We hire out machinery to builders, growers and relief crews, who still move heavy goods over rough ground by barrow.
We want a radio-controlled, battery-driven goods carrier on four wheels, 300 a year. Our customers treat machines hard.

1. Carries 400 kg, with the load's centre up to 300 mm above the bed. The bed takes a load of 1,000 x 600 mm and is no higher than 700 mm.
2. At most 1,100 mm wide, 1,800 mm long and 300 kg empty.
3. Turns round in a row 2 m wide, on soil or concrete, fully loaded. Clears 100 mm stones.
4. Fully loaded, climbs and holds on 12 degrees of firm soil, and keeps pulling with one wheel off the ground. At least 1.3 m/s forwards on the level.
5. Drives for three hours at 1 m/s, loaded, on level soil. The battery can be exchanged with the load on.
6. A fence on all four sides, at least 300 mm high at the middle of the long sides, takes 700 N sideways at the top of a long side. It clears away without tools to under 50 mm above the bed, with nothing loose to lose.
7. Radio control from 100 m. A stop button on the machine works to stop category 1 of IEC 60204-1. If radio or power fails, it stops and holds.
8. A dead machine can be freed from outside and towed with its load on.
9. Works in rain and mud at -10 to 40 °C, and is hosed down after each hire.
10. Driven head on into a wall or gatepost, the bodywork and lamps must not touch first.
11. People lean on the sides: 500 N anywhere along the edge.
12. Damaged outer panels can be changed with hand tools.
13. Lamps ahead for work at dusk.

**Design reasoning**

## What a full bed asks of four wheels

The mass budget is 220 kg, but adding up the pieces gives about 252 kg. I size for 652 kg gross, or 6.4 kN.

- **Climb at 12 degrees:** 6,396 x sin 12 + 500 N rolling drag (0.08 on soil) = 1,830 N, or 915 N a side.
- **Turn on the spot, concrete:** 0.8 x 3,198 x 702 / 1,052 = 1,707 N a side. Soil at 0.6 needs 1,280 N. Turning sizes the drive, not climbing.
- **Uneven ground:** the axles are rigid, so two diagonal wheels may carry everything, 326 kg each.
- **Tipping:** with the load centred 300 above the bed, the common centre is about 693 high and 290 ahead of the rear axle. It tips at about 22.5 degrees.

## Choices that fix the layout

| Choice | Taken | Rejected, and why |
|---|---|---|
| Steering | Fixed axles, skid steer; turning circle 1.7 m | Front wheels steered 25 degrees: circle over 3.9 m, and the row is 2 m |
| Drive | One gearmotor a side, chained to two wheels | A motor in each wheel: any wheel may need its side's whole torque, so four full-size units |
| Hull | Folded steel tub | Tube frame: needs a second skin to keep mud off chains and electrics |
| Battery | Slides out through the stern | Lifted out from above: the bed must be unloaded |
| Fence | Hinged rails that fold inward | Lift-out panels: they get lost |

Tyres of 480 x 178 on a track of 784 and a wheelbase of 702 give 962 overall width. The hull floor is 132 above the ground. From the centre outward lie the pack (to 162, its side grips to 166), the chain guard (168), the chains, the wall (287) and the tyre (303). The gearmotors point forward and the pack lies behind them.

## Drive: torque needed and given

Each motor gives 3.8 N m. Through 40:1 at 90% and 18:33 teeth that is 251 N m a side, or 1,045 N at the ground. The drivers allow twice that, 2,090 N, for short spells. Climbing is within the rating; turning takes 1.22 times it on soil and 1.63 times on concrete, so it is for short spells only.

Top speed is 4,500 / 40 x 18/33 = 61 rpm, or 1.54 m/s; the controller limits it to 1.5 forwards and 0.8 backwards.

At peak each chain pulls 274 / 0.0457 / 2 = 3.0 kN, or 6.0 kN if one wheel takes everything. Size 530 breaks at 45 kN. The gearmotor hangs on a plate that a jack screw raises to tighten both chains.

A spring-applied brake of 6 N m on each motor gives 440 N m at the axles. Holding on 12 degrees takes 160 N m a side.

## Axles that skid under load

On diagonal wheels a turn adds up to 0.8 x 3.2 = 2.6 kN sideways at the ground. The moment at the outer bearing is 3.2 x 57.5 + 2.6 x 240 = about 810 N m. The 35 mm journal sees about 190 MPa, far under 42CrMo4's yield. But this bending reverses with every turn of the wheel, beside a sharp shoulder, so fatigue has still to be worked out and the shoulder given a fillet. With bearings 90 apart, the outer 6207 takes 810 / 0.09 + 3,200 = 12.2 kN; its static rating is about 15 kN.

The thin hull wall can't take that moment alone. A folded S355 post stands behind each housing, from floor to top edge, with ribs above and below the axle.

## A bed that is also a fence

The 1.52 deck is welded to four crossbeams of 25.4 x 38.1 x 1.5 tube. An inner beam carries a third of an even load over 616: 1,308 x 0.616 / 8 = 101 N m, about 56 MPa, or 65 at its bolt holes. A stiff, flat load sits instead on four rubber rests, which are there for the folded rails: 981 N x 238 mm = 233 N m in each inner beam, 130 MPa. The same 400 kg on one narrow foot could reach 336 MPa, which bends S235. Either the crossbeams must be stronger, or the buyer must agree to a board under heavy items; neither is settled yet.

A push of 700 N at the middle of a side rail puts 118 N m into each leg of 25.4 x 2 tube, 147 MPa. At a corner one leg could take the whole push, 295 MPa, which would bend S235, so the side hoops are of S355. Pegs stop the upright rail outward, and two 8 mm spring pins lock it inward. Rubber pads in the hinges hold it at any angle.

## Pieces and how they are made

At 300 a year, sheet work, tube and formed skins avoid costly dies. Moulds are kept for small parts used two or four times. Raw laser edges can cut, so those of deck, hatch and stern plate are broken by hand, as a set step before painting.

| Piece | Material | Process, and what it asks |
|---|---|---|
| Tub, bow and stern plates | S235, 2.28 | Laser, bend, weld; deck holes drilled after welding |
| Axle posts | S355, 3.42 | Laser, bend; larger bend radius |
| Motor plates | S235, 9.53 | Laser, bend, drill |
| Deck and frame | S235 | Laser, saw, weld |
| Rails, bumper | S235 tube; side hoops S355 | Bend, cope, weld |
| Nose, flanks | ABS, 3 | Vacuum form; sloping faces, trimmed edges |
| Side pods; wheel covers | ASA; PP | Injection mould; draft |
| Bearing housings | 6061-T6 | Turn, drill |
| Shafts; hubs | 42CrMo4; C45 | Turn, then mill and grind; turn, then broach |
| Hinge blocks | 6063-T6 | Extrude, saw, mill |
| Trays, guards, hatch | 5052-H32 | Laser; guards bent |

The flanks are clamped at the front and slide on sleeves behind. ABS moves 0.0032 x 1,050 = 3.4 mm against steel over 40 K; the rear slots allow 4 each way.

## Stopping, power and cables

Bought units include a 60 V, 60 Ah LiFePO4 pack, two drivers, contactor, isolator, converter and 2.4 GHz receiver. The aerial sits outside the steel hull.

The stop button makes the drivers ramp down in 1 s. At 1.5 s timers drop the contactor, brakes and driver enable. A brake lead in a lamp's, fan's or contactor's socket could leave its brake lifted. So the brakes' plugs have one code and the contactor's another, and no other lead has either.

Battery cables are 16 mm². Motor leads run down from the front tray to the motors' tails. A cable from each brake's lever leads to a twist-lock handle on the stern.

## Assembly and service

Weld and coat the hull, then bolt in axle units built on the bench. Fit gearmotors, chains and guards, then pack, trays and cables. Flanks, nose and bumper follow, then the bed with its rails, and the wheels last.

A window under each side pod reaches the drive sprocket and plate screws; a plug in the deck reaches the jack screw. The pack comes out after ten hatch screws, one clamp and three plugs.

## Verdict on each target

Two changes asked for below, to the fence's locking pins and to the bumper, have still to be worked out and aren't in the model that follows. Both hold up its release, as each cures a miss. The axle shaft's fillet isn't in the model either, and the choice between stronger crossbeams and a board is still open.

1. **Load and bed:** met for a spread load, open for one narrow foot; 1,126 x 728 between the latches, 612 high, or 619 at the rubber rests.
2. **Size and mass:** met, 962 x about 1,565. Mass is under 300 kg on either estimate; to be weighed.
3. **Turning and clearance:** met by calculation, 1.7 m circle, to be worked out again for the wider bumper of target 10; 130 under the drains.
4. **Climb, hold, one wheel up, speed:** met by calculation.
5. **Three hours:** to be tested; 512 W at the ground at 70% efficiency, about 70 W of 12 V loads and 90% of the pack's 3,600 Wh suggest 4.0 h, but less in the cold, so the test must include -10 °C. Exchange with the load on: met, but the pack weighs 34 kg and needs two people; for the second it has flat grips on its sides, within reach while its nose still rests in the hatch.
6. **Fence:** height met, 368 at the middle; folded, 36, by hand and with nothing loose. The 700 N is met outward at mid-length. At a corner it isn't shown: the 295 MPa leaves out the hoop's 12.8 holes for the pegs, which must be worked out. Inward it is missed: each locking pin takes 700 x 336 / (2 x 9) = 13 kN, about 1,200 MPa in bending. The pins must grip further from the hinge's axis, how far to be worked out for one pin alone, as at a corner, with the folded fence still under 50; then pins and side hoops are to be tested.
7. **Radio and stopping:** the receiver is rated for 500 m. The button's ramp, then cut-off, is what category 1 asks. If power fails, the spring brakes close and hold, 440 N m a side against 160 on 12 degrees; if radio fails, the receiver's failsafe must make the controller do the same. Range and each kind of stop are to be tested.
8. **Towing:** release provided; towing force to be tested. A 12 degree climb takes at least 1,830 N, which would bend the bumper's bar if a strap went round it. So each bumper bracket has a 17 hole ahead of the nose for a forked, rigid tow bar, with one arm outside each leg of the hoop; it must be rigid, as a freed machine has no brakes.
9. **Weather:** to be tested. The hull is splash-proof and drained, not watertight; the main units are sealed.
10. **Head-on contact:** met for a wall, which the bumper meets 35 before the nose. Missed for a post outside its 540 width. Inside it, a post starts to bend the tube at about 1.2 kN, less than the drives' rated 2.1 kN. The drives' short peak of 4.2 kN will bend the bumper, and a full-speed hit, 652 x 1.5² / 2 = 733 J, will push it into the nose. The bumper must span the bodywork's 904 and be worked out, with its stand-off, for 4.2 kN and 733 J, and must leave the tow bar a way to its holes; the turning circle then grows to about 1.8 m or more, and must stay under 2.
11. **Leaning:** met at the fender stays, 91 MPa; to be tested between them.
12. **Panels:** met, but slowly. A flank needs two wheels off, and the bed off to renew the sealant inside its seam; nose and bumper need the bed off too.
13. **Lamps:** fitted; brightness to be tested.

design.py (build123d, millimetres) builds the pieces and their assembly, and ends with product, the parts list, where each made piece names the folder of its shop programs. Its other words: bodies: what moves as one, the first standing still; joins: how the copies of a body hold; joints: a tree, each at 0 in the pose drawn; after: joints that move first; holds_by: the pair that keeps a setting, or hand, or load; stops: copies that meet at the end of a range; couples: gears, screws, belts and cables; rolls: how it runs on the floor; cables: drawn only; order: each copy with the way it comes from, and how far; show: about six seconds of the product at work; along: threaded on before the wire is fixed; carries: the load of its use; yearly: how many are made in a year; spec: the ratings, loads, sizes and flows of such a product; drives: what moves each axis; tools: tool points with their payload. Part 1 of 4:

FILE: design.py
"""Four-wheeled, skid-steered goods carrier for 400 kg. The nose points to -y, the left side to +x."""

import functools
import math

from build123d import *


def sin(degrees):
    return math.sin(math.radians(degrees))


def cos(degrees):
    return math.cos(math.radians(degrees))


def tan(degrees):
    return math.tan(math.radians(degrees))


# Stock
LIGHT, THIN, SHEET, PANEL, STOUT, PLATE, HEAVY, THICK, SLAB = 1.21, 1.52, 2.28, 3.04, 3.42, 4.76, 6.35, 9.53, 31.75
BEND_R, STOUT_BEND_R, HEAVY_BEND_R, THICK_BEND_R = 3.2, 6.5, 10, 12.7
TUBE_D, TUBE_WALL = 25.4, 1.5
CLEAR = {3: 3.4, 4: 4.5, 5: 5.5, 6: 6.6, 8: 9, 10: 11, 12: 13.5}  # clearance holes by thread
CLINCH = {5: (6.4, 8.7, 2), 6: (8.7, 11, 4)}  # self-clinching nuts: shank, body, height
WASHER_M6 = (12, 6.4, 1.6)  # ISO 7089
FIT_UP = 0.05  # gap at a welded corner

# Stance
TYRE_R, TYRE_W, TRACK, WHEELBASE = 240, 178, 784, 702
AXLE_Y, AXLE_Z, WHEEL_X = WHEELBASE / 2, TYRE_R, TRACK / 2

# Skin
SKIN, SKIN_R, SEAM, TRIM_R = 3, 6, 0.5, 10
WALL_X, FLANK_X, DECK_X = 290, 452, 429
SKIRT_Z, ARCH_Z, FENDER_LOW_Z, FENDER_Z, SHOULDER_Z, DECK_Z = 245, 447, 497, 524, 597, 612
DECK_FRONT, DECK_REAR, FENDER_REAR = -587, 663, 660.5  # the fender's end has room to move between the deck's frame and the rear beam
CHIN_X, CHIN_Y, RAKE, SWEEP, LIP_Z = 155, -651, 20.6, 27, 500
CREASE, BAND_FOOT = (195, -732, 556), (198, 535)  # front corner of the hood; x, z of the band below it
HOOD_CORNER, CORNER_TIP = (427, -636, 594), (FLANK_X, -562, 595)
NOSE_CORNER = [(FLANK_X, 566), (439, 575), (428, 593)]  # x, z along the facet between nose and flank
RIB_SLOPE = 28  # of the hood's formed ribs
HOOD_RIBS, HOOD_RIB_PITCH, HOOD_RIB_W, HOOD_RIB_H = 4, 61, 26, 4
FENDER_STEP = (-425, -358)  # y where the fender's lower edge starts and ends its rise
ARCH_STEP_Y, ARCH_TOP_Z = -521, 501  # at the wall the arch rises sooner and higher, to stay 20 clear of the tread
RECESS = [(-572, 578), (-596, 562), (-578, 511), (-434, 511), (-358, 541), (240, 541), (240, 578)]
RECESS_DEPTH, RECESS_SLOPE = 3, 45  # formed in the full thickness of the sheet
FLANK_RIB_R, FLANK_RIB_H, FLANK_RIB_PITCH, FLANK_RIB_Z = 8, 2.5, 14.5, 567.5
FLANK_RIBS = [(-564, -175), (-584, -175), (-579, -413), (-574, -450)]  # y of both ends, from the top rib down
FLANK_TAIL = [(716, SKIRT_Z), (752, 463), (696, 522), (FENDER_REAR, 522)]
FLANK_DATUM_Y, SKIN_GROWTH = -450, 0.0032  # the flank is clamped at its front and slides in slots behind; ABS against steel over 40 K
FIXED_SCREWS, TAIL_SCREWS = [(FLANK_DATUM_Y, z) for z in (275, 448)], [(600, z) for z in (275, 385)]  # in the wheel wells, away from the tyres' sidewalls
FLANK_SCREWS = FIXED_SCREWS + TAIL_SCREWS
SLEEVE, SLEEVE_PLAY, SLEEVE_HOLE = (12, 6.4), 0.2, 13  # the screws in the slots clamp steel sleeves, not the skin
SKIN_WASHER = (22, 6.6, 2)  # ISO 7094
FENDER_VENTS, FENDER_VENT, FENDER_VENT_Z = (-60, 0, 60), (50, 16, 25), 504  # in the fender's root over the pod: the fans' air and any water leave downward
POCKET_DRAIN, POCKET_DRAIN_AT = (30, 8, 10), (-585, 451)  # at the lowest point of the fender's front
DRAFT = 2
BEAD_D, BEAD_OFF = 10, 3.8  # sealant in the corner between nose and flank
HOOD_BRACE, HOOD_BRACE_BACK = [(120, 45), (380, 18), (380, 0)], 10  # half its outline, and how far from the hood's rear edge
GUTTER, GUTTER_T = (824, 20), 4.6  # under the seam between hood and deck; it carries the hood seal and spills into the fenders
LAMP_AT, LAMP_SLANT, LAMP_TOP, LAMP_BOTTOM, LAMP_H, LAMP_R = (304, 527.5), 9, 200, 170, 26, 1.7
LAMP_FRAME, LAMP_FRAME_T, LAMP_WELL, LAMP_SCREW_X = (216, 36), THICK, (164, 20), 96  # behind the lens
LAMP_BOARD, BOARD_T, LAMP_PLUG = (204, 26), 1.6, (-6, 7)
NOSE_STUDS, STUD_FOOT = [(x, z) for x in (-110, 110) for z in (285, 435)], 1.2  # bonded inside the nose
POD_W, POD_FOOT_W, POD_WALL, POD_R, POD_DRAFT = 172, 60, 3, 4, 1.5
POD = [(WALL_X, ARCH_Z + 1), (321, ARCH_Z), (437, 397), (437, 361), (391, 182)]  # x, z round its side
POD_PANEL, POD_PANEL_DEPTH, POD_PANEL_SLOPE = 13, 3, 45  # border, depth and edge of the sunk panel
POD_SCREWS, POD_EAR = [(s * y, z) for s in (-1, 1) for y, z in ((100, 385), (78, 280))], 24

# Hull. It is splash-proof and drained, not watertight: the pack, the drivers and the control box are sealed units.
HULL_X, FLOOR_Z = WALL_X - SKIN, 132
INNER_X, FLOOR_TOP = HULL_X - SHEET, FLOOR_Z + SHEET
BOW_DEPTH, BOW_TOP, BOW_WALL_TOP = SKIN + STUD_FOOT, 465, 560  # the bow plate runs on up behind the nose
TUB_FRONT, TUB_REAR, FLANGE_X = -534, 694, 325
STERN = [(697, FLOOR_Z), (749, 445), (779, 464), (715.5, 533)]  # y, z of its outer face
DRAINS, DRAIN_D = [(x, y) for x in (-205, 205) for y in (-520, 670)], 19.05  # at both ends of each chain's lane
STAY_FOOT_Z, STAY_FOOT_W, STAY_KNEE, STAY_TIP_X = 515, 18, (400, 25), (428, 443)  # under the fender's shoulder; x and depth of its knee
SERVICE_WINDOW = [(61, 294), (68, 315), (68, 438)]  # y, z of one half: the way to the drive sprocket and its chains, under the pod
POST_W, POST_DEPTH, POST_WINDOW_W, POST_WINDOW_Z = 160, 42, 104, (338, 545)  # from its foot on the floor to the tub's top
RIB_CLEAR, RIB_CORNER, RIB_HOLE = 74, 9, 22  # ribs box the post in so far over and under the axle; a third carries a tray
POST_FOOT, POST_FOOT_WINDOW = (56, 184), (24, 124)
FAN, FAN_T, FAN_BORE, FAN_SCREW_PITCH, FAN_X, FAN_GUARD_T = 60, 25, 57, 50, 36, 4  # two blow in over the hatch
RELEASE_X, RELEASE_THREAD, RELEASE_TRAVEL, STERN_ROW = 150, 12, 8, 273  # the brakes' release handles, in a row with the fans
REAR_BEAM, REAR_BEAM_WALL, REAR_BEAM_AT = (50.8, 76.2), 1.9, (690, 569)
BEAM_END, BEAM_END_WINDOW = (52.5, 81), (26, 52)
HATCH_OPENING, HATCH, HATCH_UP = (340, 200), (388, 236), 120
GASKET_W, GASKET_T, HATCH_GAP = 5, 2.4, 1.6  # foam, squeezed by a third when the hatch meets its spacers
HATCH_SCREWS = [(x, HATCH_UP + v) for x in (-184, 184) for v in (-94, 0, 94)] + [(x, HATCH_UP + v) for x in (-62, 62) for v in (-110.5, 110.5)]
ISOLATOR, ISOLATOR_STUDS = (68, 42), (36, 22)  # its body behind the console; pitch and length of its M10 studs
ISOLATOR_SCREWS = [(x, y) for x in (-28, 28) for y in (-28, 28)]
CONSOLE = {"isolator": (150, 52), "stop": (40, 22.5), "gauge": (-50, 30.5), "charge": (-130, 24.5), "aerial": (-205, 12.5)}  # x, hole

# Deck and rails
DECK_UNDER, DECK_EDGE_X, DECK_TONGUE = DECK_Z - THIN, DECK_X + 3, (360, 700)  # its edge laps over the flank's
DECK_SEAL = (720, 18, 4.8)  # foam strip on the rear beam, squeezed by 30%
SIDE_SEAL, SIDE_SEAL_GAP = (8, DECK_REAR - DECK_FRONT - 8, 3), 2  # foam tape between deck and flank
HOOD_SEAL, HOOD_SEAL_GAP = (GUTTER[0], 10, 8), 5.6  # soft foam tape between deck and gutter
BEAM_W, BEAM_H, BEAM_WALL, BEAM_R = 25.4, 38.1, 1.5, 3  # frame under the deck
TUB_TOP = DECK_UNDER - BEAM_H
DECK_SCREW_X, PLUG_D, KEYHOLE_D = 308, 12.7, 15
DECK_SCREW_HOLE = 8  # frame and tub are drilled from one jig after welding, and this leaves 1 of play each way
RAIL_CENTRE_Y, SIDE_RAIL_X, END_RAIL_Y = 63, 406, 605
RAIL_GAP, SOLE_T = 7, HEAVY  # a sole under each hinge carries the tube back to the deck's frame
PAD, PAD_T = (15, 20), 9  # friction pads between each hinge's straps; the tube sinks 2 into them
SIDE_PAD_XS, END_PAD_XS = (-26, 26), (26,)  # about 9 N m on a side rail and 4.5 on an end rail
REST, END_REST_Y = (40, 24), 60  # rubber rests over the frame, for the folded rails
RAIL_Z = DECK_Z + RAIL_GAP + TUBE_D / 2
HINGE_FOOT = DECK_Z + SOLE_T - RAIL_Z
RAIL_BEND_R, BRACE_ANGLE, COPE_LAND = 38.1, 32, 5
SIDE_LOOP, SIDE_BAR_Y, SIDE_BRACE_X, SIDE_HINGE_X = [(457, 0), (335, 336)], 138, 98, 256  # corners of one half
SIDE_HOOP_WALL = 2
END_LOOP, END_BAR_Y, END_BRACE_X, END_HINGE_X = [(385, 0), (385, 105), (195, 160)], 64, 72, 212
HINGE_L, HINGE_OUT, HINGE_IN, HINGE_TOP, HINGE_STRAP, HINGE_PLAY = 165, 20, 38, 16.5, 40, 0.2
HINGE_BOLT, HINGE_BOLT_DEPTH = (45, 30), 16  # along and inboard of the axis; from below
PEG_D, PEG_OUT, PEG_IN, PEG_SLOT = 12.7, 18, 11, 14.5  # stops for the upright rail, sized for 700 N at its top
PEG_XS = [s * (HINGE_L - HINGE_STRAP) / 2 for s in (-1, 1)]  # one under each strap
PEG_HOLE, PEG_FLAT, PEG_FLAT_L = 12.8, 4.5, 7
PLUNGER, PLUNGER_PIN, PLUNGER_STROKE = (12, 22), 8, 8
PULL_RING = (18, 1.8)  # hangs against the block's inner face
LATCH_OUT, LATCH_CHAMFER, LATCH_SLOT = 12, 0.8, (10, 8.3, 8)  # the pin's socket, welded through the tube
RAIL_RANGE = 90
SIDE_BEAM_X = SIDE_RAIL_X - HINGE_BOLT[1]
CROSSBEAM_YS = [RAIL_CENTRE_Y + k * (END_RAIL_Y - HINGE_BOLT[1]) / 3 for k in (-3, -1, 1, 3)]
CROSSBEAM_L, SIDE_BEAM_L = 2 * SIDE_BEAM_X - BEAM_W, CROSSBEAM_YS[-1] - CROSSBEAM_YS[0] + BEAM_W

# Bumper
BUMPER_AT, BUMPER_UP, BUMPER_DOWN, BUMPER_R = (-711, 316), 167, 160, 50.8  # y, z of the crossbar; legs above and below it
BUMPER_BLOCK, BUMPER_BLOCK_Y, BUMPER_SCREW_PITCH = (22.225, 38.1, 75), -565, 41  # inside the hull
BUMPER_X = INNER_X - BUMPER_BLOCK[0] - THICK / 2
BRACKET_Z, BRACKET_H, BRACKET_SLOT = 317.5, 75, (12.5, 79)
TOW_HOLE_D, TOW_HOLE_Y = 17, -662  # between hoop and nose, for a tow bar whose fork straddles the whole hoop; inside its legs the crossbar is in the way

# Wheel
RIM_HALF, RIM_R, BEAD_R, RIM_T, WELL_R = 72.5, 114, 101, 2.5, 88  # 8 x 5.5 inch rim
DISC_X, DISC_T, WHEEL_PCD, SPIGOT_D, WHEEL_WASHER_T = 380, 4, 110, 60, 2.5  # four M12 on 110
CARCASS = [(10, 234), (31, 229.5), (50, 220), (65, 206), (77, 189), (TYRE_W / 2, 152), (RIM_HALF - RIM_T, RIM_R)]  # across, radius
TYRE_WALL, KNOB_ROWS, KNOB_H = 9, 48, 6
KNOBS = [(0, 234, 0, 16), (20.5, 231.8, 12, 17), (40.5, 224.8, 27, 17), (57.5, 213, 43, 17), (71, 197.5, 55, 19)]  # across, radius, lean, width
KNOB_L, KNOB_NOTCH = 18, (11, 6, 4)  # each knob is a C that opens outward
COVER_X, COVER_T, COVER_R, COVER_LIP_R = WHEEL_X + 25, 2, 0.8, 2.4
CAP_D, CAP_WELL_D, CAP_T = 56, 50.8, 2  # the plug that hides the cover's screw
COVER_FLOOR = -4.5  # the well's floor is screwed to the end of the shaft
COVER_FACE = [(CAP_WELL_D / 2 - 0.1, COVER_FLOOR + COVER_T), (CAP_WELL_D / 2, 4), (38.5, 4), (40, 2), (65, 2), (85, 19), (89.5, 31), (96.8, 31), (97, 22)]
COVER_BACK = [(95.2, 22), (94.9, 29), (90.9, 29), (86.7, 17.8), (65.8, 0), (39, 0), (37.5, 2), (27.4, 2), (27.2, COVER_FLOOR)]
VALVE_TURN, VALVE_HOLE_D, VALVE_HOLE_R = 90, 24, 78  # on the wheel's forward side

# Axle, from the inside out
BEARING = (35, 72, 17)  # 6207
JOURNAL_D, HOUSING_BORE_D, HOUSING_RELIEF_D = 35.01, 72.01, 72.6  # k5 and H7: the inner rings are pressed, the outer ones slide
WAIST_D, WAIST_RAMP = 34.4, 4  # between the journals, so that the outer bearing slides up to its seat
SEAL, CIRCLIP_T, CIRCLIP_GROOVE = (45, 72.2, 8), 2.5, (75, 2.65)  # DIN 3760 and DIN 472
SEAT_D, SEAT_PLAY, HUB_SEAT_D, HUB_PRESS = 35, 0.01, 38, 0.05  # the sprockets push on; the hub is pressed on
AXLE_THREAD, AXLE_PITCH, AXLE_NUT, AXLE_WASHER = 30, 1.5, (46, 12), (56, 31, 4)  # ISO 7089
KEY_W, KEY_H, KEY_SUNK, KEYWAY_DEPTH, KEY_L = 10, 8, 5, 3.3, 32  # DIN 6885
KEY_TURNS = (0, 180)  # two keys a seat: one wheel may take its motor's whole peak
SPROCKET_X, AXLE_SPROCKET_L, INNER_BEARING_X, BEARING_SPAN = 192, 37, 236, 90
OUTER_BEARING_X = INNER_BEARING_X + BEARING_SPAN
COLLAR_X, COLLAR_L = OUTER_BEARING_X + BEARING[2], 15
HUB_X, HUB_END = COLLAR_X + COLLAR_L + THIN, 395
SHAFT_X, SHAFT_END = SPROCKET_X - 17.5, HUB_END + 17.5
SPROCKET_KEY_X, HUB_KEY_X = SPROCKET_X + AXLE_SPROCKET_L / 2, 376
KEY_SEATS = [(SEAT_D, SPROCKET_KEY_X, KEY_L + KEY_W), (HUB_SEAT_D, HUB_KEY_X, KEY_L)]  # seat, middle, length; the sprocket's keys have square ends
HOUSING_X, HOUSING_END, HOUSING_D, PILOT_D, PILOT_HOLE = 231, 356, 87, 90, 90.3
HOUSING_FLANGE, HOUSING_PCD, HOUSING_SCREWS, HOUSING_LIP_D = (144, 24), 120, 6, 63.5
HOUSING_TAPPED, HOUSING_DRILLED = 16.6, 19.2  # blind, so that no hole passes the O-ring
O_RING, O_RING_STEP = (136, 2.5), 1.9
HUB_FLANGE, HUB_BOSS_D, HUB_NOSE_D, SLINGER_D, SPACER_D = (136, 12), 64, 56, 84, 42
HUB_WINDOW_D, HUB_WINDOW_PCD = 25, 100  # between the wheel bolts, for lightness
COVER_THREAD, COVER_TAPPED = 6, 14  # in the shaft's outer end

# Drive. Each gearmotor hangs on a plate, which a jack screw raises to tighten both of its chains.
MOTOR_Z, MOTOR_FACE_X, MOTOR_PCD, MOTOR_PILOT, MOTOR_FACE = 347.5, 164, 92, 62, (106, 3)
GEARBOX, MOTOR_AXIS, MOTOR_D, MOTOR_L, BRAKE_D, BRAKE_L = (135, 130, 130), 79, 112, 205, 96, 60
MOTOR_TRAVEL, MOTOR_FLOAT = (8, 34), 2.5  # down and up, for 2% of wear; fore and aft, so that both chains come equally tight
MOTOR_PLATE = [(-62, 18), (-46, 71), (70, 71), (78, 22)]  # up and across from the shaft, one half
TONGUE_TOP, TONGUE_REACH, JACK_REACH, JACK_L = 150, 62, 42, 55
PLATE_SCREWS, PLATE_WASHER = [(up, s * 57) for up in (-32, 56) for s in (-1, 1)], (28, 10.5, 4)  # DIN 6340
MOTOR_BRACKET_W, MOTOR_BRACKET_LEGS, WING_DEPTHS = 164, (-107, 132), (32, 22)  # the wings stiffen the wall from post to post
HUB_WINDOW_R, LEG_WINDOW, LEG_WINDOW_AT = 33, (124, 44), 70
LEVER_Y, LEVER_R, LEVER_W, ANCHOR_Y = 295, 60, 8, 240  # the brake's hand release, and the lug that takes its cable's sheath
PITCH, ROLLER_D, CHAIN_INNER, LINK_H, LINK_T, LINKS = 15.875, 10.16, 9.53, 15, 2.4, 72  # size 530 to ISO 10190: 45 kN, against 6 when one wheel takes the peak
PIN_D, PIN_L, RING_GAP = 5.4, 25, 1
DRIVE_TEETH, AXLE_TEETH, AXLE_TOOTH_PHASE = 18, 33, 5.03
SPROCKET_WINDOWS, SPROCKET_WINDOW_D, SPROCKET_WINDOW_PCD = 8, 32, 108
TOOTH_W, TOOTH_RISE, SEAT_R, DRIVE_SPROCKET_L, DRIVE_HUB_D, AXLE_HUB_D = 8.7, 4, 5.25, 50, 57, 60
DRIVE_KEY_L, END_WASHER_D = 45, 50
CHAIN_X = {-1: SPROCKET_X + TOOTH_W / 2, 1: SPROCKET_X + AXLE_SPROCKET_L - TOOTH_W / 2}
MOTOR_NM, PEAK_FACTOR, GEAR_RATIO, GEAR_EFFICIENCY, MOTOR_TOP_RPM = 3.8, 2, 40, 0.9, 4500  # the drivers limit the peak
BRAKE_NM = 6  # holds 2.2 times the laden carrier on 15 degrees, and 1.7 times on 20

# Battery bay and electrics
GUARD_X, GUARD_Y, GUARD_L, GUARD_TOP, GUARD_FOOT, GUARD_ROOF = 168, 293, 410, 446, 22, 64
GUARD_STUD_X, GUARD_STUD_Y, GUARD_NUT_X = 155, 160, 215
PACK, PACK_Y, KEEL, LEDGE = (324, 500, 172), 335, (180, 11), (18, 13)  # the keel runs between the guides and ends in two 45 degree wedges
DOG, DOG_Y, PACK_PULL = (12, 40, 3.5), -220, 280  # two dogs under the pack stop it so far out, until its nose is lifted
GUIDE, GUIDE_AT, GUIDE_STUD_Y, GUIDE_HOLE, GUIDE_WEB = (32, 610, SLAB), (106.5, 385), 230, 7, 6
GUIDE_LEAD, GUIDE_TAPER, GUIDE_RAMP, GUIDE_GROOVE = 40, 12, 10, (16, 4)  # at the sill each guide comes to a point and ramps down
PACK_Z = FLOOR_TOP + GUIDE[2]
CLAMP_W, CLAMP_TIP, CLAMP_WEB, CLAMP_FOOT, CLAMP_STUD = 160, 4, 24, 41, (50, 51)  # from the pack's face
CLAMP_PAD, CLAMP_PAD_T, CLAMP_GAP = (60, 14), 6, 4.6
TRAY, TRAY_TOP = (464, 390), GUARD_TOP + PANEL
EAR_X, EAR_W, EAR_HOLE = INNER_X - RIB_HOLE, 100, 11  # each tray is screwed to a rib in both of its axle posts; the hole takes up the weldment's scatter
EAR_WASHER = (17, 6.4, 3)  # DIN 6340
DRIVER, DRIVER_AT, DRIVER_SCREWS = (120, 190, 52), (105, -290), [(x, y) for x in (-48, 48) for y in (-87, 87)]
BOX, BOX_AT, BOX_WALL, BOX_BOSS, LID_T = (170, 150, 52), (-60, 225), 3, 8, 4
SOCKET_PITCH, SOCKET_Z, SOCKET_IN, SOCKET_OUT, PLUG_TAIL = 25, 17, 13, 8, 42  # M12 sockets, IEC 61076-2
SOCKET_ROWS = {-1: ["right lamp", "drivers", "right brake", "left brake", "left lamp"], 1: ["receiver", "gauge", "fans", "stop", "contactor", "supply"]}  # front and rear, from the right
SOCKETS = {name: ((k - (len(row) - 1) / 2) * SOCKET_PITCH, end) for end, row in SOCKET_ROWS.items() for k, name in enumerate(row)}
CONTROLLER, CONTROLLER_HOLES, HEADER_Y, HEADER_H = (140, 100), [(x, y) for x in (-65, 0, 65) for y in (-45, 45)], 28, 10
LOW_RUN, MIDDLE_RUN, HIGH_RUN = (TRAY_TOP + height for height in (SOCKET_Z, 31, 71))  # levels of the cables
LAMP_RUNS, MINUS_RUNS = (32, -190), (192, 48)  # x of the long runs
SADDLES = [(x, y) for x in LAMP_RUNS for y in (-130, -290, -460)] + [(BOX_AT[0] + SOCKETS[name][0], 478) for name in ("gauge", "stop", "fans")]
RELEASE_RUN, HUNG_SADDLES = GUARD_TOP - SOCKET_Z, [(s * RELEASE_X, y) for s in (1, -1) for y in (300, 420)]  # under the rear tray, clear of the pack
TALL_SADDLES = [(x, y) for x in MINUS_RUNS for y in (130, 315)]
LID_SCREWS = [(x, y) for x in (-78, 78) for y in (-68, 68)]
UNITS = {  # on the rear tray: x, y, and the pitch of its two screws along x
    "box": (*BOX_AT, 190),
    "converter": (108, 270, 88),
    "contactor": (118, 150, 70),
    "fuse": (100, 455, 110),
    "busbar": (105, 385, 76),
    "receiver": (-128, 436, 62),
}


# Sketch and placing helpers
UP, DOWN, LEFT, RIGHT, FORE, AFT = (0, 0, 1), (0, 0, -1), (1, 0, 0), (-1, 0, 0), (0, -1, 0), (0, 1, 0)
ON_BASE = (Align.CENTER, Align.CENTER, Align.MIN)
ON_TOP = (Align.CENTER, Align.CENTER, Align.MAX)


def at(origin, z_dir=UP, x_dir=None):
    return Plane(origin, x_dir=x_dir, z_dir=z_dir).location


def outline(points):
    """A face through the corners, facing +Z whichever way they run."""
    turn = sum(a[0] * b[1] - a[1] * b[0] for a, b in zip(points, [*points[1:], points[0]]))
    return Face(Wire.make_polygon([(p[0], p[1], 0) for p in (points if turn > 0 else points[::-1])]))


def routed(points):
    """An outline whose inside corners keep the trimming cutter's radius."""
    turns = [(b[0] - a[0]) * (c[1] - b[1]) - (b[1] - a[1]) * (c[0] - b[0]) for a, b, c in zip(points[-1:] + points, points, points[1:] + points[:1])]
    area = sum(a[0] * b[1] - a[1] * b[0] for a, b in zip(points, points[1:] + points[:1]))
    with BuildSketch() as shape:
        add(outline(points))
        fillet([shape.vertices().sort_by_distance((*p, 0))[0] for p, turn in zip(points, turns) if turn * area < 0], TRIM_R)
    return shape.sketch


def both_sides(half):
    return [*half, *((-x, y) for x, y in reversed(half))]


def beside(points, distance, closed=False):
    """The corners of the line that runs so far to the left of the given one."""
    corners = [Vector(*p) for p in points]
    ends = list(zip(corners, corners[1:] + corners[:1]))[: None if closed else -1]
    normals = [(b - a).normalized().rotate(Axis.Z, 90) for a, b in ends]
    pairs = zip(normals[-1:] + normals, normals) if closed else zip(normals[:1] + normals, normals + normals[-1:])
    return [tuple(p + (m + n) * (distance / (1 + m.dot(n))))[:2] for p, (m, n) in zip(corners, pairs)]


def bent(points, thickness, radius=BEND_R):
    """Section of a bent sheet whose metal lies to the left of the points."""
    back = beside(points, thickness)
    with BuildSketch() as section:
        add(outline([*points, *back[::-1]]))
        for a, b, c, behind in zip(points, points[1:], points[2:], back[1:]):
            turns_left = (b[0] - a[0]) * (c[1] - b[1]) > (b[1] - a[1]) * (c[0] - b[0])
            for corner, outside in ((b, turns_left), (behind, not turns_left)):
                fillet(section.vertices().sort_by_distance((*corner, 0))[0], radius + thickness * outside)
    return section.sketch


def swell(plane, corners, height, depth=0.0, slope=RIB_SLOPE):
    """A raised pad with sloping sides on corners that run anticlockwise, or what lies so deep under it; it reaches 1 below the plane."""
    with BuildPart() as pad:
        loft([plane.offset(h) * outline(beside(corners, h / tan(slope) + depth * tan(slope / 2), closed=True)) for h in (-1, height)], ruled=True)
    return pad.part


def facet(a, b, c, inside=(0, 0, 400)):
    """The plane through three corners, facing out."""
    a, b, c = Vector(a), Vector(b), Vector(c)
    normal = (b - a).cross(c - a)
    return Plane(a, z_dir=normal if normal.dot(a - Vector(inside)) > 0 else -normal)


def mirrored(plane, scale=(-1, 1, 1)):
    return Plane([k * v for k, v in zip(scale, plane.origin)], z_dir=[k * v for k, v in zip(scale, plane.z_dir)])


def meeting(*planes):
    """The point that three planes share."""
    a, b, c = (p.z_dir for p in planes)
    da, db, dc = (p.z_dir.dot(p.origin) for p in planes)
    return (b.cross(c) * da + c.cross(a) * db + a.cross(b) * dc) / a.dot(b.cross(c))


def faceted(facets, depth, radius=SKIN_R):
    """The body inside the facets with its edges rounded, or what lies so deep under its face."""
    with BuildPart() as body:
        Box(1400, 2000, 1600)
        for plane in facets:
            split(bisect_by=plane.offset(-radius), keep=Keep.BOTTOM)
        offset(amount=radius - depth, kind=Kind.ARC)
    return body.part


def bow_y(x, z, depth=0.0):
    """Where the raked, swept front lies, or a face so deep behind it."""
    swept = tan(SWEEP) * (abs(x) - CHIN_X) + depth * math.hypot(1, tan(RAKE), tan(SWEEP))
    return CHIN_Y - (z - SKIRT_Z) * tan(RAKE) + max(depth / cos(RAKE), swept)


def on_bow(x, z, depth=0.0):
    return Vector(x, bow_y(x, z, depth), z)


def fender_underside(edge_z, wall_z):
    return facet((FLANK_X, 0, edge_z), (FLANK_X, 1, edge_z), (WALL_X, 0, wall_z), inside=(WALL_X, 0, DECK_Z))


FRONT = facet(on_bow(0, SKIRT_Z), on_bow(CHIN_X, SKIRT_Z), on_bow(0, LIP_Z))
CHEEK = facet(on_bow(CHIN_X, SKIRT_Z), on_bow(WALL_X, SKIRT_Z), on_bow(CHIN_X, LIP_Z))
BROW = facet(on_bow(0, LIP_Z), on_bow(CHIN_X, LIP_Z), CREASE)
HOOD = facet(CREASE, (0, DECK_FRONT, DECK_Z), (DECK_X, DECK_FRONT, DECK_Z))
BAND = facet(on_bow(*BAND_FOOT), CREASE, HOOD_CORNER)
CORNER = facet(HOOD_CORNER, (DECK_X, DECK_FRONT, DECK_Z), CORNER_TIP)
SHOULDER = facet((FLANK_X, 0, SHOULDER_Z), (FLANK_X, 1, SHOULDER_Z), (DECK_X, 0, DECK_UNDER))
LOW_ARCH, HIGH_ARCH = fender_underside(FENDER_LOW_Z, ARCH_Z), fender_underside(FENDER_Z, ARCH_TOP_Z)
SIDE, WELL = Plane.YZ.offset(FLANK_X), Plane.YZ.offset(WALL_X)
LAMP = Plane(on_bow(*LAMP_AT), x_dir=(cos(SWEEP), sin(SWEEP), 0), z_dir=CHEEK.z_dir)
LAMP = Plane(LAMP.location * Rot(0, 0, LAMP_SLANT))
LAMPS = [LAMP, Plane(mirrored(LAMP).origin, x_dir=(LAMP.x_dir.X, -LAMP.x_dir.Y, -LAMP.x_dir.Z), z_dir=mirrored(LAMP).z_dir)]
STERN_FACE, _, CONSOLE_FACE = (Plane((0, *a), x_dir=RIGHT, z_dir=(0, b[1] - a[1], a[0] - b[0])) for a, b in zip(STERN, STERN[1:]))
CONSOLE_FACE = Plane(CONSOLE_FACE.location * Pos(0, math.dist(*STERN[2:]) / 2))
BUMPER = Plane((0, *BUMPER_AT), x_dir=LEFT, z_dir=FRONT.z_dir)
RAILS = {  # each rail's hinge axis is its X, and it folds toward its Y
    "left rail": Location((SIDE_RAIL_X, RAIL_CENTRE_Y, RAIL_Z), (0, 0, 90)),
    "right rail": Location((-SIDE_RAIL_X, RAIL_CENTRE_Y, RAIL_Z), (0, 0, -90)),
    "front rail": Location((0, RAIL_CENTRE_Y - END_RAIL_Y, RAIL_Z)),
    "rear rail": Location((0, RAIL_CENTRE_Y + END_RAIL_Y, RAIL_Z), (0, 0, 180)),
}
SIDE_RAILS, END_RAILS = list(RAILS.values())[:2], list(RAILS.values())[2:]
HINGES = [rail * Pos(s * x, 0) for rails, x in ((SIDE_RAILS, SIDE_HINGE_X), (END_RAILS, END_HINGE_X)) for rail in rails for s in (-1, 1)]
HINGE_BOLTS = [(hinge * Pos(s * HINGE_BOLT[0], HINGE_BOLT[1])).position for hinge in HINGES for s in (-1, 1)]
RESTS = [rail * Pos(s * (CROSSBEAM_YS[2] - RAIL_CENTRE_Y), SIDE_LOOP[-1][1]) for rail in SIDE_RAILS for s in (-1, 1)]
RESTS += [rail * Pos(s * END_LOOP[0][0], END_REST_Y) * Rot(0, 0, 90) for rail in END_RAILS for s in (-1, 1)]
STAY_YS = (POST_W / 2 - AXLE_Y, POST_W / 2 + AXLE_Y)  # in line with a leg of each axle post
TRAY_EARS = [(s * EAR_X, end * AXLE_Y) for end in (-1, 1) for s in (-1, 1)]
DECK_SCREWS = [(s * DECK_SCREW_X, y) for y in CROSSBEAM_YS for s in (-1, 1)]
JACKS = [(s * (MOTOR_FACE_X + JACK_REACH), 0) for s in (1, -1)]
FAN_SCREWS = [(a * FAN_SCREW_PITCH / 2, b * FAN_SCREW_PITCH / 2) for a in (-1, 1) for b in (-1, 1)]
GUARDS = [Rot(0, 0, turn) * Pos(GUARD_X, s * GUARD_Y, FLOOR_TOP) for turn in (0, 180) for s in (-1, 1)]
GUARD_STUDS = [(a * GUARD_STUD_X, b * GUARD_Y + c * GUARD_STUD_Y) for a in (-1, 1) for b in (-1, 1) for c in (-1, 1)]
GUIDE_STUDS = [(a * GUIDE_AT[0], GUIDE_AT[1] + b * GUIDE_STUD_Y) for a in (-1, 1) for b in (-1, 1)]
CLAMP_STUDS = [(a * CLAMP_STUD[0], PACK_Y + b * (PACK[1] / 2 + CLAMP_STUD[1])) for b in (-1, 1) for a in (-1, 1)]
TRAY_SCREWS = [(a * GUARD_NUT_X, b * GUARD_STUD_Y) for a in (-1, 1) for b in (-1, 1)]
DRIVER_NUTS = [(s * DRIVER_AT[0] + x, DRIVER_AT[1] + y) for s in (1, -1) for x, y in DRIVER_SCREWS]
UNIT_NUTS = [(x + s * pitch / 2, y) for x, y, pitch in UNITS.values() for s in (-1, 1)]


# The skin: vacuum formed ABS, painted yellow
def nose_form(depth):
    """The nose before trimming, as a solid: its outside, or its tool at depth SKIN."""
    hood = Plane((0, CREASE[1], CREASE[2]), x_dir=LEFT, z_dir=HOOD.z_dir).offset(-depth)
    length = math.hypot(DECK_FRONT - CREASE[1], DECK_Z - CREASE[2]) - SKIN_R / 2
    with BuildPart() as form:
        add(faceted([FRONT, BROW, HOOD, CHEEK, BAND, mirrored(CHEEK), mirrored(BAND), Plane((0, DECK_FRONT + 60, 0), z_dir=AFT)], depth))
        for k in range(HOOD_RIBS):
            x = (k - (HOOD_RIBS - 1) / 2) * HOOD_RIB_PITCH
            rib = [(x - HOOD_RIB_W / 2, SKIN_R), (x + HOOD_RIB_W / 2, SKIN_R), (x + HOOD_RIB_W / 2, length), (x - HOOD_RIB_W / 2, length)]
            add(swell(hood, rib, HOOD_RIB_H, depth))
    return form.part


NOSE_EDGE = [(WALL_X, SKIRT_Z), (WALL_X, ARCH_Z), (FLANK_X, FENDER_LOW_Z), *NOSE_CORNER, (NOSE_CORNER[-1][0], DECK_Z + 10)]


def lamp_window(play=0.0):
    with BuildSketch() as window:
        add(outline(beside(both_sides([(LAMP_BOTTOM / 2, -LAMP_H / 2), (LAMP_TOP / 2, LAMP_H / 2)]), play, closed=True)))
        fillet(window.vertices(), LAMP_R)
    return window.sketch


def bracket_slot():
    with BuildSketch() as slot:
        RectangleRounded(*BRACKET_SLOT, 3.3)
    return slot.sketch


@functools.cache
def make_nose():
    with BuildPart() as nose:
        add(nose_form(0))
        add(nose_form(SKIN), mode=Mode.SUBTRACT)
        extrude(Plane.XZ.offset(-DECK_FRONT - 30) * routed(both_sides(NOSE_EDGE)), 200, mode=Mode.INTERSECT)
        split(bisect_by=Plane.XZ.offset(-DECK_FRONT))
        for lamp in LAMPS:
            extrude(lamp * lamp_window(), 2 * SKIN, both=True, mode=Mode.SUBTRACT)
        for side in (-1, 1):
            extrude(Plane.XZ.offset(500) * Pos(side * BUMPER_X, BRACKET_Z) * bracket_slot(), 300, mode=Mode.SUBTRACT)
    return nose.part


def make_hood_brace():
    """Stands on edge under the hood, with Y pointing away from it."""
    with BuildPart() as brace:
        with BuildSketch():
            add(outline(both_sides(HOOD_BRACE)))
        extrude(amount=THICK)
    return brace.part


def gutter_section():
    """In y, z from the hood's rear edge. It is glued into the corner between hood and brace."""
    slope = HOOD.z_dir.get_angle(Vector(UP))
    top = -THIN - HOOD_SEAL_GAP
    y, z = SKIN * sin(slope) - HOOD_BRACE_BACK * cos(slope), -SKIN * cos(slope) - HOOD_BRACE_BACK * sin(slope)
    return [(y, z), (0, -SKIN / cos(slope)), (0, top), (GUTTER[1], top), (GUTTER[1], top - GUTTER_T), (y + (z - top + GUTTER_T) * tan(slope), top - GUTTER_T)]


def make_hood_gutter():
    with BuildPart() as gutter:
        extrude(Plane.YZ * outline(gutter_section()), GUTTER[0] / 2, both=True)
    return gutter.part


def flank_ribs(depth):
    """Round beads that stand on the floor of the flank's long sunk panel."""
    with BuildPart() as ribs:
        for k, (start, end) in enumerate(FLANK_RIBS):
            middle = Vector(FLANK_X - RECESS_DEPTH + FLANK_RIB_H - FLANK_RIB_R, (start + end) / 2, FLANK_RIB_Z - k * FLANK_RIB_PITCH)
            with BuildSketch(Plane(middle, x_dir=FORE, z_dir=UP)):
                SlotOverall(end - start - 2 * depth, 2 * (FLANK_RIB_R - depth))
                split(bisect_by=Plane.XZ)
            revolve(axis=Axis(middle, AFT))
    return ribs.part


def flank_form(depth):
    """The left flank before trimming, as a solid: its outside, or its tool at depth SKIN."""
    fender = [SIDE, SHOULDER, CORNER, Plane((WALL_X - 30, 0, 0), z_dir=RIGHT), Plane((0, DECK_FRONT - 110, 0), z_dir=FORE)]
    tail = Plane((WALL_X, FENDER_REAR - SEAM, 0), z_dir=(sin(DRAFT), cos(DRAFT), 0))
    foot, head = (FLANK_X, FENDER_STEP[0], FENDER_LOW_Z), (FLANK_X, FENDER_STEP[1], FENDER_Z)
    step = facet(foot, head, (WALL_X, ARCH_STEP_Y, ARCH_Z), inside=(WALL_X, ARCH_STEP_Y, DECK_Z))
    with BuildPart() as form:
        add(faceted([*fender, tail, HIGH_ARCH], depth))
        add(faceted([*fender, step, LOW_ARCH], depth))
        with Locations((WALL_X - depth, 20, SKIRT_Z - 30)):
            Box(40, 1520, 590, align=(Align.MAX, Align.CENTER, Align.MIN))
        split(bisect_by=Plane((WALL_X - 20, 0, 0), z_dir=LEFT))
        root = form.edges().filter_by_position(Axis.X, WALL_X - depth - 0.01, WALL_X - depth + 0.01)
        fillet(root.filter_by_position(Axis.Y, FENDER_STEP[1], FENDER_REAR).filter_by_position(Axis.Z, ARCH_Z, DECK_Z + 50), SKIN + depth)
        face = Plane((FLANK_X - depth, 0, 0), x_dir=FORE, z_dir=RIGHT)
        add(swell(face, [(-y, z) for y, z in RECESS[::-1]], RECESS_DEPTH, -depth, RECESS_SLOPE), mode=Mode.SUBTRACT)
        fillet(form.faces().filter_by(Axis.X).sort_by(Axis.X)[-1].inner_wires()[0].edges(), SKIN_R - depth)
        add(flank_ribs(depth))
    return form.part


def flank_edge():
    """The flank's trimmed outline in y, z. Its front tucks in behind the nose."""
    cheek, band, hood = (plane.offset(-SKIN - SEAM) for plane in (CHEEK, BAND, HOOD))
    top, skirt, arch = Plane.XY.offset(DECK_UNDER - SIDE_SEAL_GAP), Plane.XY.offset(SKIRT_Z), LOW_ARCH
    front = [(top, hood, CORNER), (hood, band, CORNER), (band, cheek, CORNER), (cheek, CORNER, SIDE), (cheek.offset(-2.5), SIDE, arch), (cheek, arch, WELL), (cheek, WELL, skirt)]
    return [*(tuple(meeting(*planes))[1:] for planes in front), *FLANK_TAIL, (FENDER_REAR, top.origin.Z)]


def service_window():
    with BuildSketch() as window:
        add(outline(both_sides(SERVICE_WINDOW)))
        fillet(window.vertices(), 8)
    return window.sketch


def flank_openings():
    with BuildSketch() as openings:
        with Locations((-AXLE_Y, AXLE_Z), (AXLE_Y, AXLE_Z)):
            Circle(HOUSING_FLANGE[0] / 2 + 4)
        add(service_window())
    return openings.sketch


def flank_holes():
    """Round at the front; behind that, slots that grow with their distance from it."""
    with BuildSketch() as holes:
        with Locations(*FIXED_SCREWS):
            Circle(CLEAR[6] / 2 + 0.2)
        for y, z in TAIL_SCREWS + POD_SCREWS:
            with Locations((y, z)):
                SlotCenterToCenter(2 * math.ceil(SKIN_GROWTH * (y - FLANK_DATUM_Y)), SLEEVE_HOLE)
    return holes.sketch


FENDER_SLOTS = [([(y, FENDER_VENT_Z) for y in FENDER_VENTS], FENDER_VENT), ([POCKET_DRAIN_AT], POCKET_DRAIN)]  # places; length, height and depth


def fender_slots(places, size):
    with BuildSketch() as slots:
        with Locations(*places):
            SlotOverall(*size[:2])
    return slots.sketch


@functools.cache
def make_left_flank():
    with BuildPart() as flank:
        add(flank_form(0))
        add(flank_form(SKIN), mode=Mode.SUBTRACT)
        extrude(Plane.YZ.offset(WALL_X - 10) * routed(flank_edge()), 200, mode=Mode.INTERSECT)
        for cutouts in (flank_openings(), flank_holes()):
            extrude(WELL * cutouts, 2 * SKIN, both=True, mode=Mode.SUBTRACT)
        for places, size in FENDER_SLOTS:
            extrude(Plane.YZ.offset(HULL_X) * fender_slots(places, size), size[2], both=True, mode=Mode.SUBTRACT)
    return flank.part


def make_right_flank():
    with BuildPart() as flank:
        add(mirror(make_left_flank(), Plane.YZ, mode=Mode.PRIVATE))
    return flank.part


def seam_bead(side):
    """Runs inside the seam, from the wheel well out along the fender and up to the deck."""
    cheek, hood, wall, corner = (plane.offset(-SKIN - BEAD_OFF) for plane in (CHEEK, HOOD, SIDE, CORNER))
    arch = LOW_ARCH.offset(-BEAD_D / 2 - SEAM)
    course = [(cheek, arch, WELL.offset(1.5)), (cheek.offset(-SEAM), arch, wall), (cheek, wall, corner), (cheek, hood, corner), (hood, corner, Plane.XZ.offset(-DECK_FRONT + BEAD_OFF))]
    points = [Vector(side * p.X, p.Y, p.Z) for p in (meeting(*planes) for planes in course)]
    with BuildPart() as bead:
        with BuildLine() as path:
            FilletPolyline(*points, radius=0.6 * BEAD_D)
        sweep(Plane(points[0], z_dir=points[1] - points[0]) * Face(Wire.make_circle(BEAD_D / 2)), path.wire())
    return bead.part


def make_left_seam_bead():
    return seam_bead(1)


def make_right_seam_bead():
    return seam_bead(-1)


def pod_form(depth):
    """The side pod as a solid: its outside, or its hollow at depth POD_WALL."""
    inside, lean = (WALL_X + 30, 0, MOTOR_Z), tan(POD_DRAFT)
    (knee_x, knee_z), (foot_x, foot_z) = POD[-2:]
    rim = [*POD, (WALL_X, foot_z - (foot_x - WALL_X) * lean)]
    around = [facet((a[0], 0, a[1]), (b[0], 0, b[1]), (a[0], 1, a[1]), inside) for a, b in zip(rim, rim[1:])]
    knee = (knee_x, POD_W / 2 - (knee_x - WALL_X) * lean, knee_z)
    sides = [facet(knee, (WALL_X, POD_W / 2, knee_z), third, inside) for third in ((WALL_X, POD_W / 2, ARCH_Z), (foot_x, POD_FOOT_W / 2, foot_z))]
    slope = Plane((knee_x, 0, knee_z), x_dir=AFT, z_dir=-around[3].z_dir).offset(depth)
    panel = beside(both_sides([(knee[1], 0), (POD_FOOT_W / 2, math.dist(POD[-2], POD[-1]))]), POD_PANEL, closed=True)
    with BuildPart() as form:
        add(faceted([*around, *sides, *(mirrored(side, (1, -1, 1)) for side in sides)], depth, POD_R))
        split(bisect_by=WELL)
        add(swell(slope, panel, POD_PANEL_DEPTH, -depth, POD_PANEL_SLOPE), mode=Mode.SUBTRACT)
    return form.part


def pod_ears():
    with BuildSketch() as ears:
        for y, z in POD_SCREWS[2:]:
            with Locations((0, z)):
                SlotCenterToCenter(2 * y, POD_EAR)
        with Locations(*POD_SCREWS):
            Circle(SLEEVE_HOLE / 2, mode=Mode.SUBTRACT)
    return ears.sketch


def make_side_pod():
    with BuildPart() as pod:
        add(pod_form(0))
        extrude(WELL * pod_ears(), POD_WALL)
        add(pod_form(POD_WALL), mode=Mode.SUBTRACT)
    return pod.part


def make_lamp_lens():
    with BuildPart() as lens:
        extrude(lamp_window(0.25), SKIN)
    return lens.part


def make_lamp_frame():
    with BuildPart() as frame:
        with BuildSketch():
            RectangleRounded(*LAMP_FRAME, 6)
            RectangleRounded(*LAMP_WELL, 4, mode=Mode.SUBTRACT)
        extrude(amount=LAMP_FRAME_T)
        with Locations((-LAMP_SCREW_X, 0), (LAMP_SCREW_X, 0)):
            Cylinder(1.15, LAMP_FRAME_T, align=ON_BASE, mode=Mode.SUBTRACT)
    return frame.part


def make_lamp_board():
    with BuildPart() as board:
        with BuildSketch():
            Rectangle(*LAMP_BOARD)
            with Locations((-LAMP_SCREW_X, 0), (LAMP_SCREW_X, 0)):
                Circle(1.6, mode=Mode.SUBTRACT)
        extrude(amount=BOARD_T)
    return board.part


# The hull: laser cut, bent and MIG welded, then powder coated
def axle_holes():
    with BuildSketch() as holes:
        Circle(PILOT_HOLE / 2)
        with PolarLocations(HOUSING_PCD / 2, HOUSING_SCREWS, 30):
            Circle(CLEAR[10] / 2)
    return holes.sketch

def tub_blank():
    depth, low = BOW_DEPTH + SHEET + FIT_UP, FLOOR_TOP + BEND_R
    beam_under, lap_x, lap_z = REAR_BEAM_AT[1] - REAR_BEAM[1] / 2, HULL_X - SHEET * CHEEK.z_dir.X, FLOOR_Z + SHEET * sin(RAKE)
    stern = beside(STERN, SHEET + FIT_UP)
    bow_edge = [(TUB_FRONT, low), *((bow_y(lap_x, z, depth), z) for z in (low + 20, BOW_TOP)), (-600, BOW_TOP + 15), (TUB_FRONT, BOW_WALL_TOP)]
    stern_edge = [(TUB_REAR, low), *stern[1:3], (stern[3][0] + stern[3][1] - beam_under, beam_under), (TUB_REAR, beam_under)]
    floor_edge = [(INNER_X - BEND_R, TUB_FRONT), *((x, bow_y(x, lap_z, depth)) for x in (INNER_X - 25, CHIN_X - 2))]
    with BuildSketch() as stern_wing:
        add(outline(stern_edge))
        fillet(stern_wing.vertices().sort_by(Axis.X)[-1], BEND_R)
    with BuildPart() as tub:
        section = both_sides([(HULL_X, FLOOR_Z), (HULL_X, TUB_TOP - SHEET), (FLANGE_X, TUB_TOP - SHEET)])
        extrude(Plane.XZ.offset(-TUB_REAR) * bent(section[3:] + section[:3], SHEET), TUB_REAR - TUB_FRONT)
        with Locations((0, CROSSBEAM_YS[-1] + BEAM_W / 2, beam_under)):  # seat of the rear beam
            Box(2 * FLANGE_X, 100, 100, align=(Align.CENTER, Align.MIN, Align.MIN), mode=Mode.SUBTRACT)
        for x in (INNER_X, -HULL_X):
            extrude(Plane.YZ.offset(x) * outline(bow_edge), SHEET)
            extrude(Plane.YZ.offset(x) * stern_wing.sketch, SHEET)
        extrude(Plane.XY.offset(FLOOR_Z) * outline(both_sides(floor_edge)), SHEET)
        with BuildSketch(Plane.YZ):
            with Locations((-AXLE_Y, AXLE_Z), (AXLE_Y, AXLE_Z)):
                add(axle_holes())
            add(service_window())
            with Locations(*FLANK_SCREWS, *POD_SCREWS):
                Circle(CLINCH[6][0] / 2)
        extrude(amount=HULL_X, both=True, mode=Mode.SUBTRACT)
        with BuildSketch():
            with Locations(*GUARD_STUDS, *GUIDE_STUDS, *CLAMP_STUDS):
                Circle(3)
            with Locations(*DRAINS):
                Circle(DRAIN_D / 2)
        extrude(amount=FLOOR_TOP, mode=Mode.SUBTRACT)
    return tub.part


def make_tub():
    """The holes for the deck's nuts are drilled once the hull is welded."""
    with BuildPart() as tub:
        add(tub_blank())
        with Locations(*((x, y, TUB_TOP) for x, y in DECK_SCREWS)):
            Hole(CLINCH[6][0] / 2, SHEET)
    return tub.part


def make_bow_plate():
    front, cheek = FRONT.offset(-BOW_DEPTH), CHEEK.offset(-BOW_DEPTH)
    angle, rise = front.z_dir.get_angle(cheek.z_dir), Vector(0, -sin(RAKE), cos(RAKE))
    heel = meeting(front, cheek, Plane.XY.offset(FLOOR_Z))
    square = Plane((0, heel.Y, heel.Z), x_dir=LEFT, z_dir=rise)  # square to the two bends
    wing = Plane(heel, x_dir=rise.cross(cheek.z_dir), z_dir=cheek.z_dir)
    height, start = (BOW_TOP - FLOOR_Z) / cos(RAKE), 20

    def on_wing(x, z):
        return tuple(wing.to_local_coords(on_bow(x, z, BOW_DEPTH)))[:2]

    tip, top = on_wing(HULL_X, FLOOR_Z), on_wing(HULL_X, BOW_TOP)
    half = [(heel.X, 0), (heel.X + start * cos(angle), start * sin(angle))]
    slot = [on_wing(BUMPER_X + a * 8, BRACKET_Z + b * (BRACKET_H / 2 + 3)) for a, b in ((-1, -1), (1, -1), (1, 1), (-1, 1))]
    with BuildPart() as bow:
        extrude(square * bent(both_sides(half)[2:] + half, SHEET), height)
        extrude(wing * outline([(start - 15, 0), tip, top, (start, height - 10)]), -SHEET)
        extrude(wing * outline(slot), -SHEET, mode=Mode.SUBTRACT)
        split(bisect_by=Plane.YZ)
        mirror(about=Plane.YZ)
        with Locations(*(at(on_bow(x, z), -FRONT.z_dir) for x, z in NOSE_STUDS)):
            Cylinder(CLEAR[6] / 2 + 0.7, 20, align=ON_BASE, mode=Mode.SUBTRACT)
    return bow.part


def make_stern_plate():
    with BuildPart() as stern:
        extrude(Plane.YZ * bent(STERN, SHEET), HULL_X, both=True)
        with BuildSketch(STERN_FACE):
            with Locations((0, HATCH_UP)):
                RectangleRounded(*HATCH_OPENING, 5)
            with Locations(*HATCH_SCREWS):
                Circle(CLINCH[5][0] / 2)
            with Locations((-FAN_X, STERN_ROW), (FAN_X, STERN_ROW)):
                Circle(FAN_BORE / 2)
                with Locations(*FAN_SCREWS):
                    Circle(CLEAR[4] / 2)
            with Locations((-RELEASE_X, STERN_ROW), (RELEASE_X, STERN_ROW)):
                Circle(RELEASE_THREAD / 2 + 0.25)
        with BuildSketch(CONSOLE_FACE):
            for x, hole in CONSOLE.values():
                with Locations((-x, 0)):
                    Circle(hole / 2)
            with Locations((-CONSOLE["isolator"][0], 0)), Locations(*ISOLATOR_SCREWS):
                Circle(CLEAR[5] / 2)
        extrude(amount=-SHEET, mode=Mode.SUBTRACT)
    return stern.part


def make_axle_post():
    """Stands on the wall, with the axle at its origin and Y up."""
    low, high, (sill, head) = FLOOR_TOP + PANEL - AXLE_Z, TUB_TOP - AXLE_Z, POST_WINDOW_Z
    with BuildPart() as post:
        section = [(-POST_W / 2, POST_DEPTH), (-POST_W / 2, 0), (POST_W / 2, 0), (POST_W / 2, POST_DEPTH)]
        extrude(Plane.XZ.offset(-high) * bent(section, STOUT, STOUT_BEND_R), high - low)
        with BuildSketch():
            add(axle_holes())
            with Locations((0, (sill + head) / 2 - AXLE_Z)):
                RectangleRounded(POST_WINDOW_W, head - sill, 25)
        extrude(amount=STOUT, mode=Mode.SUBTRACT)
    return post.part


def make_post_rib():
    """Lies between the post's legs, with Y from the wall. The top one takes a tray's nut in its hole; the others drain through it."""
    half, web = POST_W / 2 - STOUT - FIT_UP, STOUT + FIT_UP
    with BuildPart() as rib:
        with BuildSketch():
            add(outline(both_sides([(half - RIB_CORNER, web), (half, web + RIB_CORNER), (half, POST_DEPTH)])))
            with Locations((0, RIB_HOLE)):
                Circle(CLINCH[6][0] / 2, mode=Mode.SUBTRACT)
        extrude(amount=PANEL)
    return rib.part


def make_post_foot():
    """Spreads the post's legs into the floor."""
    with BuildPart() as foot:
        with BuildSketch():
            RectangleRounded(*POST_FOOT, 6)
            RectangleRounded(*POST_FOOT_WINDOW, 10, mode=Mode.SUBTRACT)
        extrude(amount=PANEL)
    return foot.part


def make_fender_stay():
    """Drawn in x, z, with a foot that lies on the wall. The fender's shoulder comes down on its tip when someone leans on it."""
    shoulder = SHOULDER.offset(-SKIN - SEAM)
    tip = [(x, meeting(shoulder, Plane.XZ, Plane.YZ.offset(x)).Z) for x in STAY_TIP_X]
    top, (knee_x, knee_depth), heel, relief = TUB_TOP - SHEET, STAY_KNEE, HULL_X + 10, BEND_R + 1
    root = [(heel, STAY_FOOT_Z), (heel, top - relief), (heel + relief, top), (knee_x, top)]
    with BuildPart() as stay:
        with BuildSketch():
            add(outline([*root, *tip, (STAY_TIP_X[1], top), (knee_x, top - knee_depth)]))
        extrude(amount=SHEET)
        extrude(Plane.XZ.offset(relief - top) * bent([(HULL_X, STAY_FOOT_W), (HULL_X, 0), (heel, 0)], SHEET), top - relief - STAY_FOOT_Z)
    return stay.part


def make_motor_bracket():
    """The motor plate slides on z = 0, with Y up, and the legs reach out to the wall."""
    (low, high), (down, up), half = MOTOR_BRACKET_LEGS, MOTOR_TRAVEL, MOTOR_BRACKET_W / 2
    reach, span = INNER_X - MOTOR_FACE_X - THICK, AXLE_Y - POST_W / 2 - FIT_UP
    wing = both_sides([(half, reach - WING_DEPTHS[0]), (span, reach - WING_DEPTHS[1]), (span, reach)])
    with BuildPart() as bracket:
        extrude(Plane.YZ * bent([(low, reach), (low, 0), (high, 0), (high, reach)], HEAVY, HEAVY_BEND_R), half, both=True)
        for y in (high, low + HEAVY):
            extrude(Plane.XZ.offset(-y) * outline(wing), HEAVY)
        with BuildSketch(Plane.XY.move(Pos(0, (up - down) / 2))):
            RectangleRounded(2 * HUB_WINDOW_R, 2 * HUB_WINDOW_R + down + up, HUB_WINDOW_R - 5)
            with Locations(*((across, height) for height, across in PLATE_SCREWS)):
                RectangleRounded(CLEAR[10] + 2 * MOTOR_FLOAT, CLEAR[10] + down + up, CLEAR[10] / 2)
        extrude(amount=HEAVY, mode=Mode.SUBTRACT)
        with BuildSketch(Plane.XZ):
            with Locations((0, LEG_WINDOW_AT)):
                RectangleRounded(*LEG_WINDOW, 15)
        extrude(amount=high, both=True, mode=Mode.SUBTRACT)
    return bracket.part


def motor_plate_blank():
    """The gearbox bears on z = 0, with X up. The tongue reaches out over the bracket's top leg."""
    tongue = MOTOR_PLATE[-1]
    with BuildPart() as plate:
        with BuildSketch() as face:
            add(outline([*MOTOR_PLATE, *((up, -across) for up, across in MOTOR_PLATE[::-1])]))
            fillet(face.vertices().filter_by_position(Axis.X, MOTOR_PLATE[0][0], MOTOR_PLATE[-2][0]), 10)
            Circle(MOTOR_PILOT / 2 + 0.15, mode=Mode.SUBTRACT)
        extrude(amount=THICK)
        extrude(Plane.XZ * bent([(tongue[0], 0), (TONGUE_TOP, 0), (TONGUE_TOP, TONGUE_REACH)], THICK, THICK_BEND_R), tongue[1], both=True)
    return plate.part


SUNK_HEAD_D = 22.4  # ISO 10642 M10


def make_motor_plate():
    with BuildPart() as plate:
        add(motor_plate_blank())
        with Locations((0, 0, THICK)):
            with PolarLocations(MOTOR_PCD / 2, 4):
                CounterSinkHole(CLEAR[10] / 2, SUNK_HEAD_D / 2, THICK, 90)
            with Locations(*PLATE_SCREWS):
                Hole(5, THICK)  # M10
        with Locations(at((TONGUE_TOP, 0, JACK_REACH), LEFT)):
            Hole(5, THICK)  # M10
    return plate.part


def make_bumper_block():
    with BuildPart() as block:
        Box(*BUMPER_BLOCK)
        with Locations(*(at((0, 0, s * BUMPER_SCREW_PITCH / 2), LEFT) for s in (-1, 1))):
            Cylinder(5, BUMPER_BLOCK[0], mode=Mode.SUBTRACT)  # M10
    return block.part


def box_tube(width, height, wall, radius):
    with BuildSketch() as section:
        RectangleRounded(width, height, radius)
        RectangleRounded(width - 2 * wall, height - 2 * wall, radius - wall, mode=Mode.SUBTRACT)
    return section.sketch


def make_rear_beam():
    with BuildPart() as beam:
        extrude(Plane.YZ * box_tube(*REAR_BEAM, REAR_BEAM_WALL, 2 * REAR_BEAM_WALL), FLANK_X - PLATE, both=True)
    return beam.part


def make_beam_end():
    with BuildPart() as end:
        with BuildSketch():
            RectangleRounded(*BEAM_END, 6)
            RectangleRounded(*BEAM_END_WINDOW, 4, mode=Mode.SUBTRACT)
        extrude(amount=PLATE)
    return end.part


def make_hatch():
    with BuildPart() as hatch:
        with BuildSketch():
            with Locations((0, HATCH_UP)):
                RectangleRounded(*HATCH, 12)
            with Locations(*HATCH_SCREWS):
                Circle(CLEAR[5] / 2 + 0.25, mode=Mode.SUBTRACT)
        extrude(amount=SHEET)
    return hatch.part


def make_hatch_gasket():
    """Lies inside the ring of screws."""
    with BuildPart() as gasket:
        with BuildSketch():
            with Locations((0, HATCH_UP)):
                RectangleRounded(*(size + 2 * GASKET_W for size in HATCH_OPENING), 5 + GASKET_W)
                RectangleRounded(*HATCH_OPENING, 5, mode=Mode.SUBTRACT)
        extrude(amount=GASKET_T)
    return gasket.part


# Battery bay
def make_chain_guard():
    """Shuts the chain off from the bay. Its web's inner face is x = 0."""
    height = GUARD_TOP - FLOOR_TOP
    with BuildPart() as guard:
        section = [(-GUARD_FOOT, 0), (LIGHT, 0), (LIGHT, height - LIGHT), (GUARD_ROOF, height - LIGHT)]
        extrude(Plane.XZ * bent(section, LIGHT), GUARD_L / 2, both=True)
        with BuildSketch():
            for x, hole in ((GUARD_STUD_X, CLEAR[6] + 0.4), (GUARD_NUT_X, CLINCH[5][0])):
                with Locations(*((x - GUARD_X, s * GUARD_STUD_Y) for s in (-1, 1))):
                    Circle(hole / 2)
        extrude(amount=height, mode=Mode.SUBTRACT)
    return guard.part


def guide_outline():
    half, end = GUIDE[0] / 2, GUIDE[1] / 2
    with BuildSketch() as blank:
        add(outline(both_sides([(half, -end), (half, end - GUIDE_LEAD), (half - GUIDE_TAPER, end)])))
        fillet(blank.vertices(), 3)
    return blank.sketch


def guide_groove():
    """The pack's dog runs in it, from a little ahead of its seat to its stop."""
    seat, ahead = PACK_Y + DOG_Y - GUIDE_AT[1], 6
    with BuildSketch() as groove:
        with Locations((0, seat + (PACK_PULL - ahead) / 2)):
            SlotOverall(DOG[1] + PACK_PULL + ahead, GUIDE_GROOVE[0], rotation=90)
    return groove.sketch
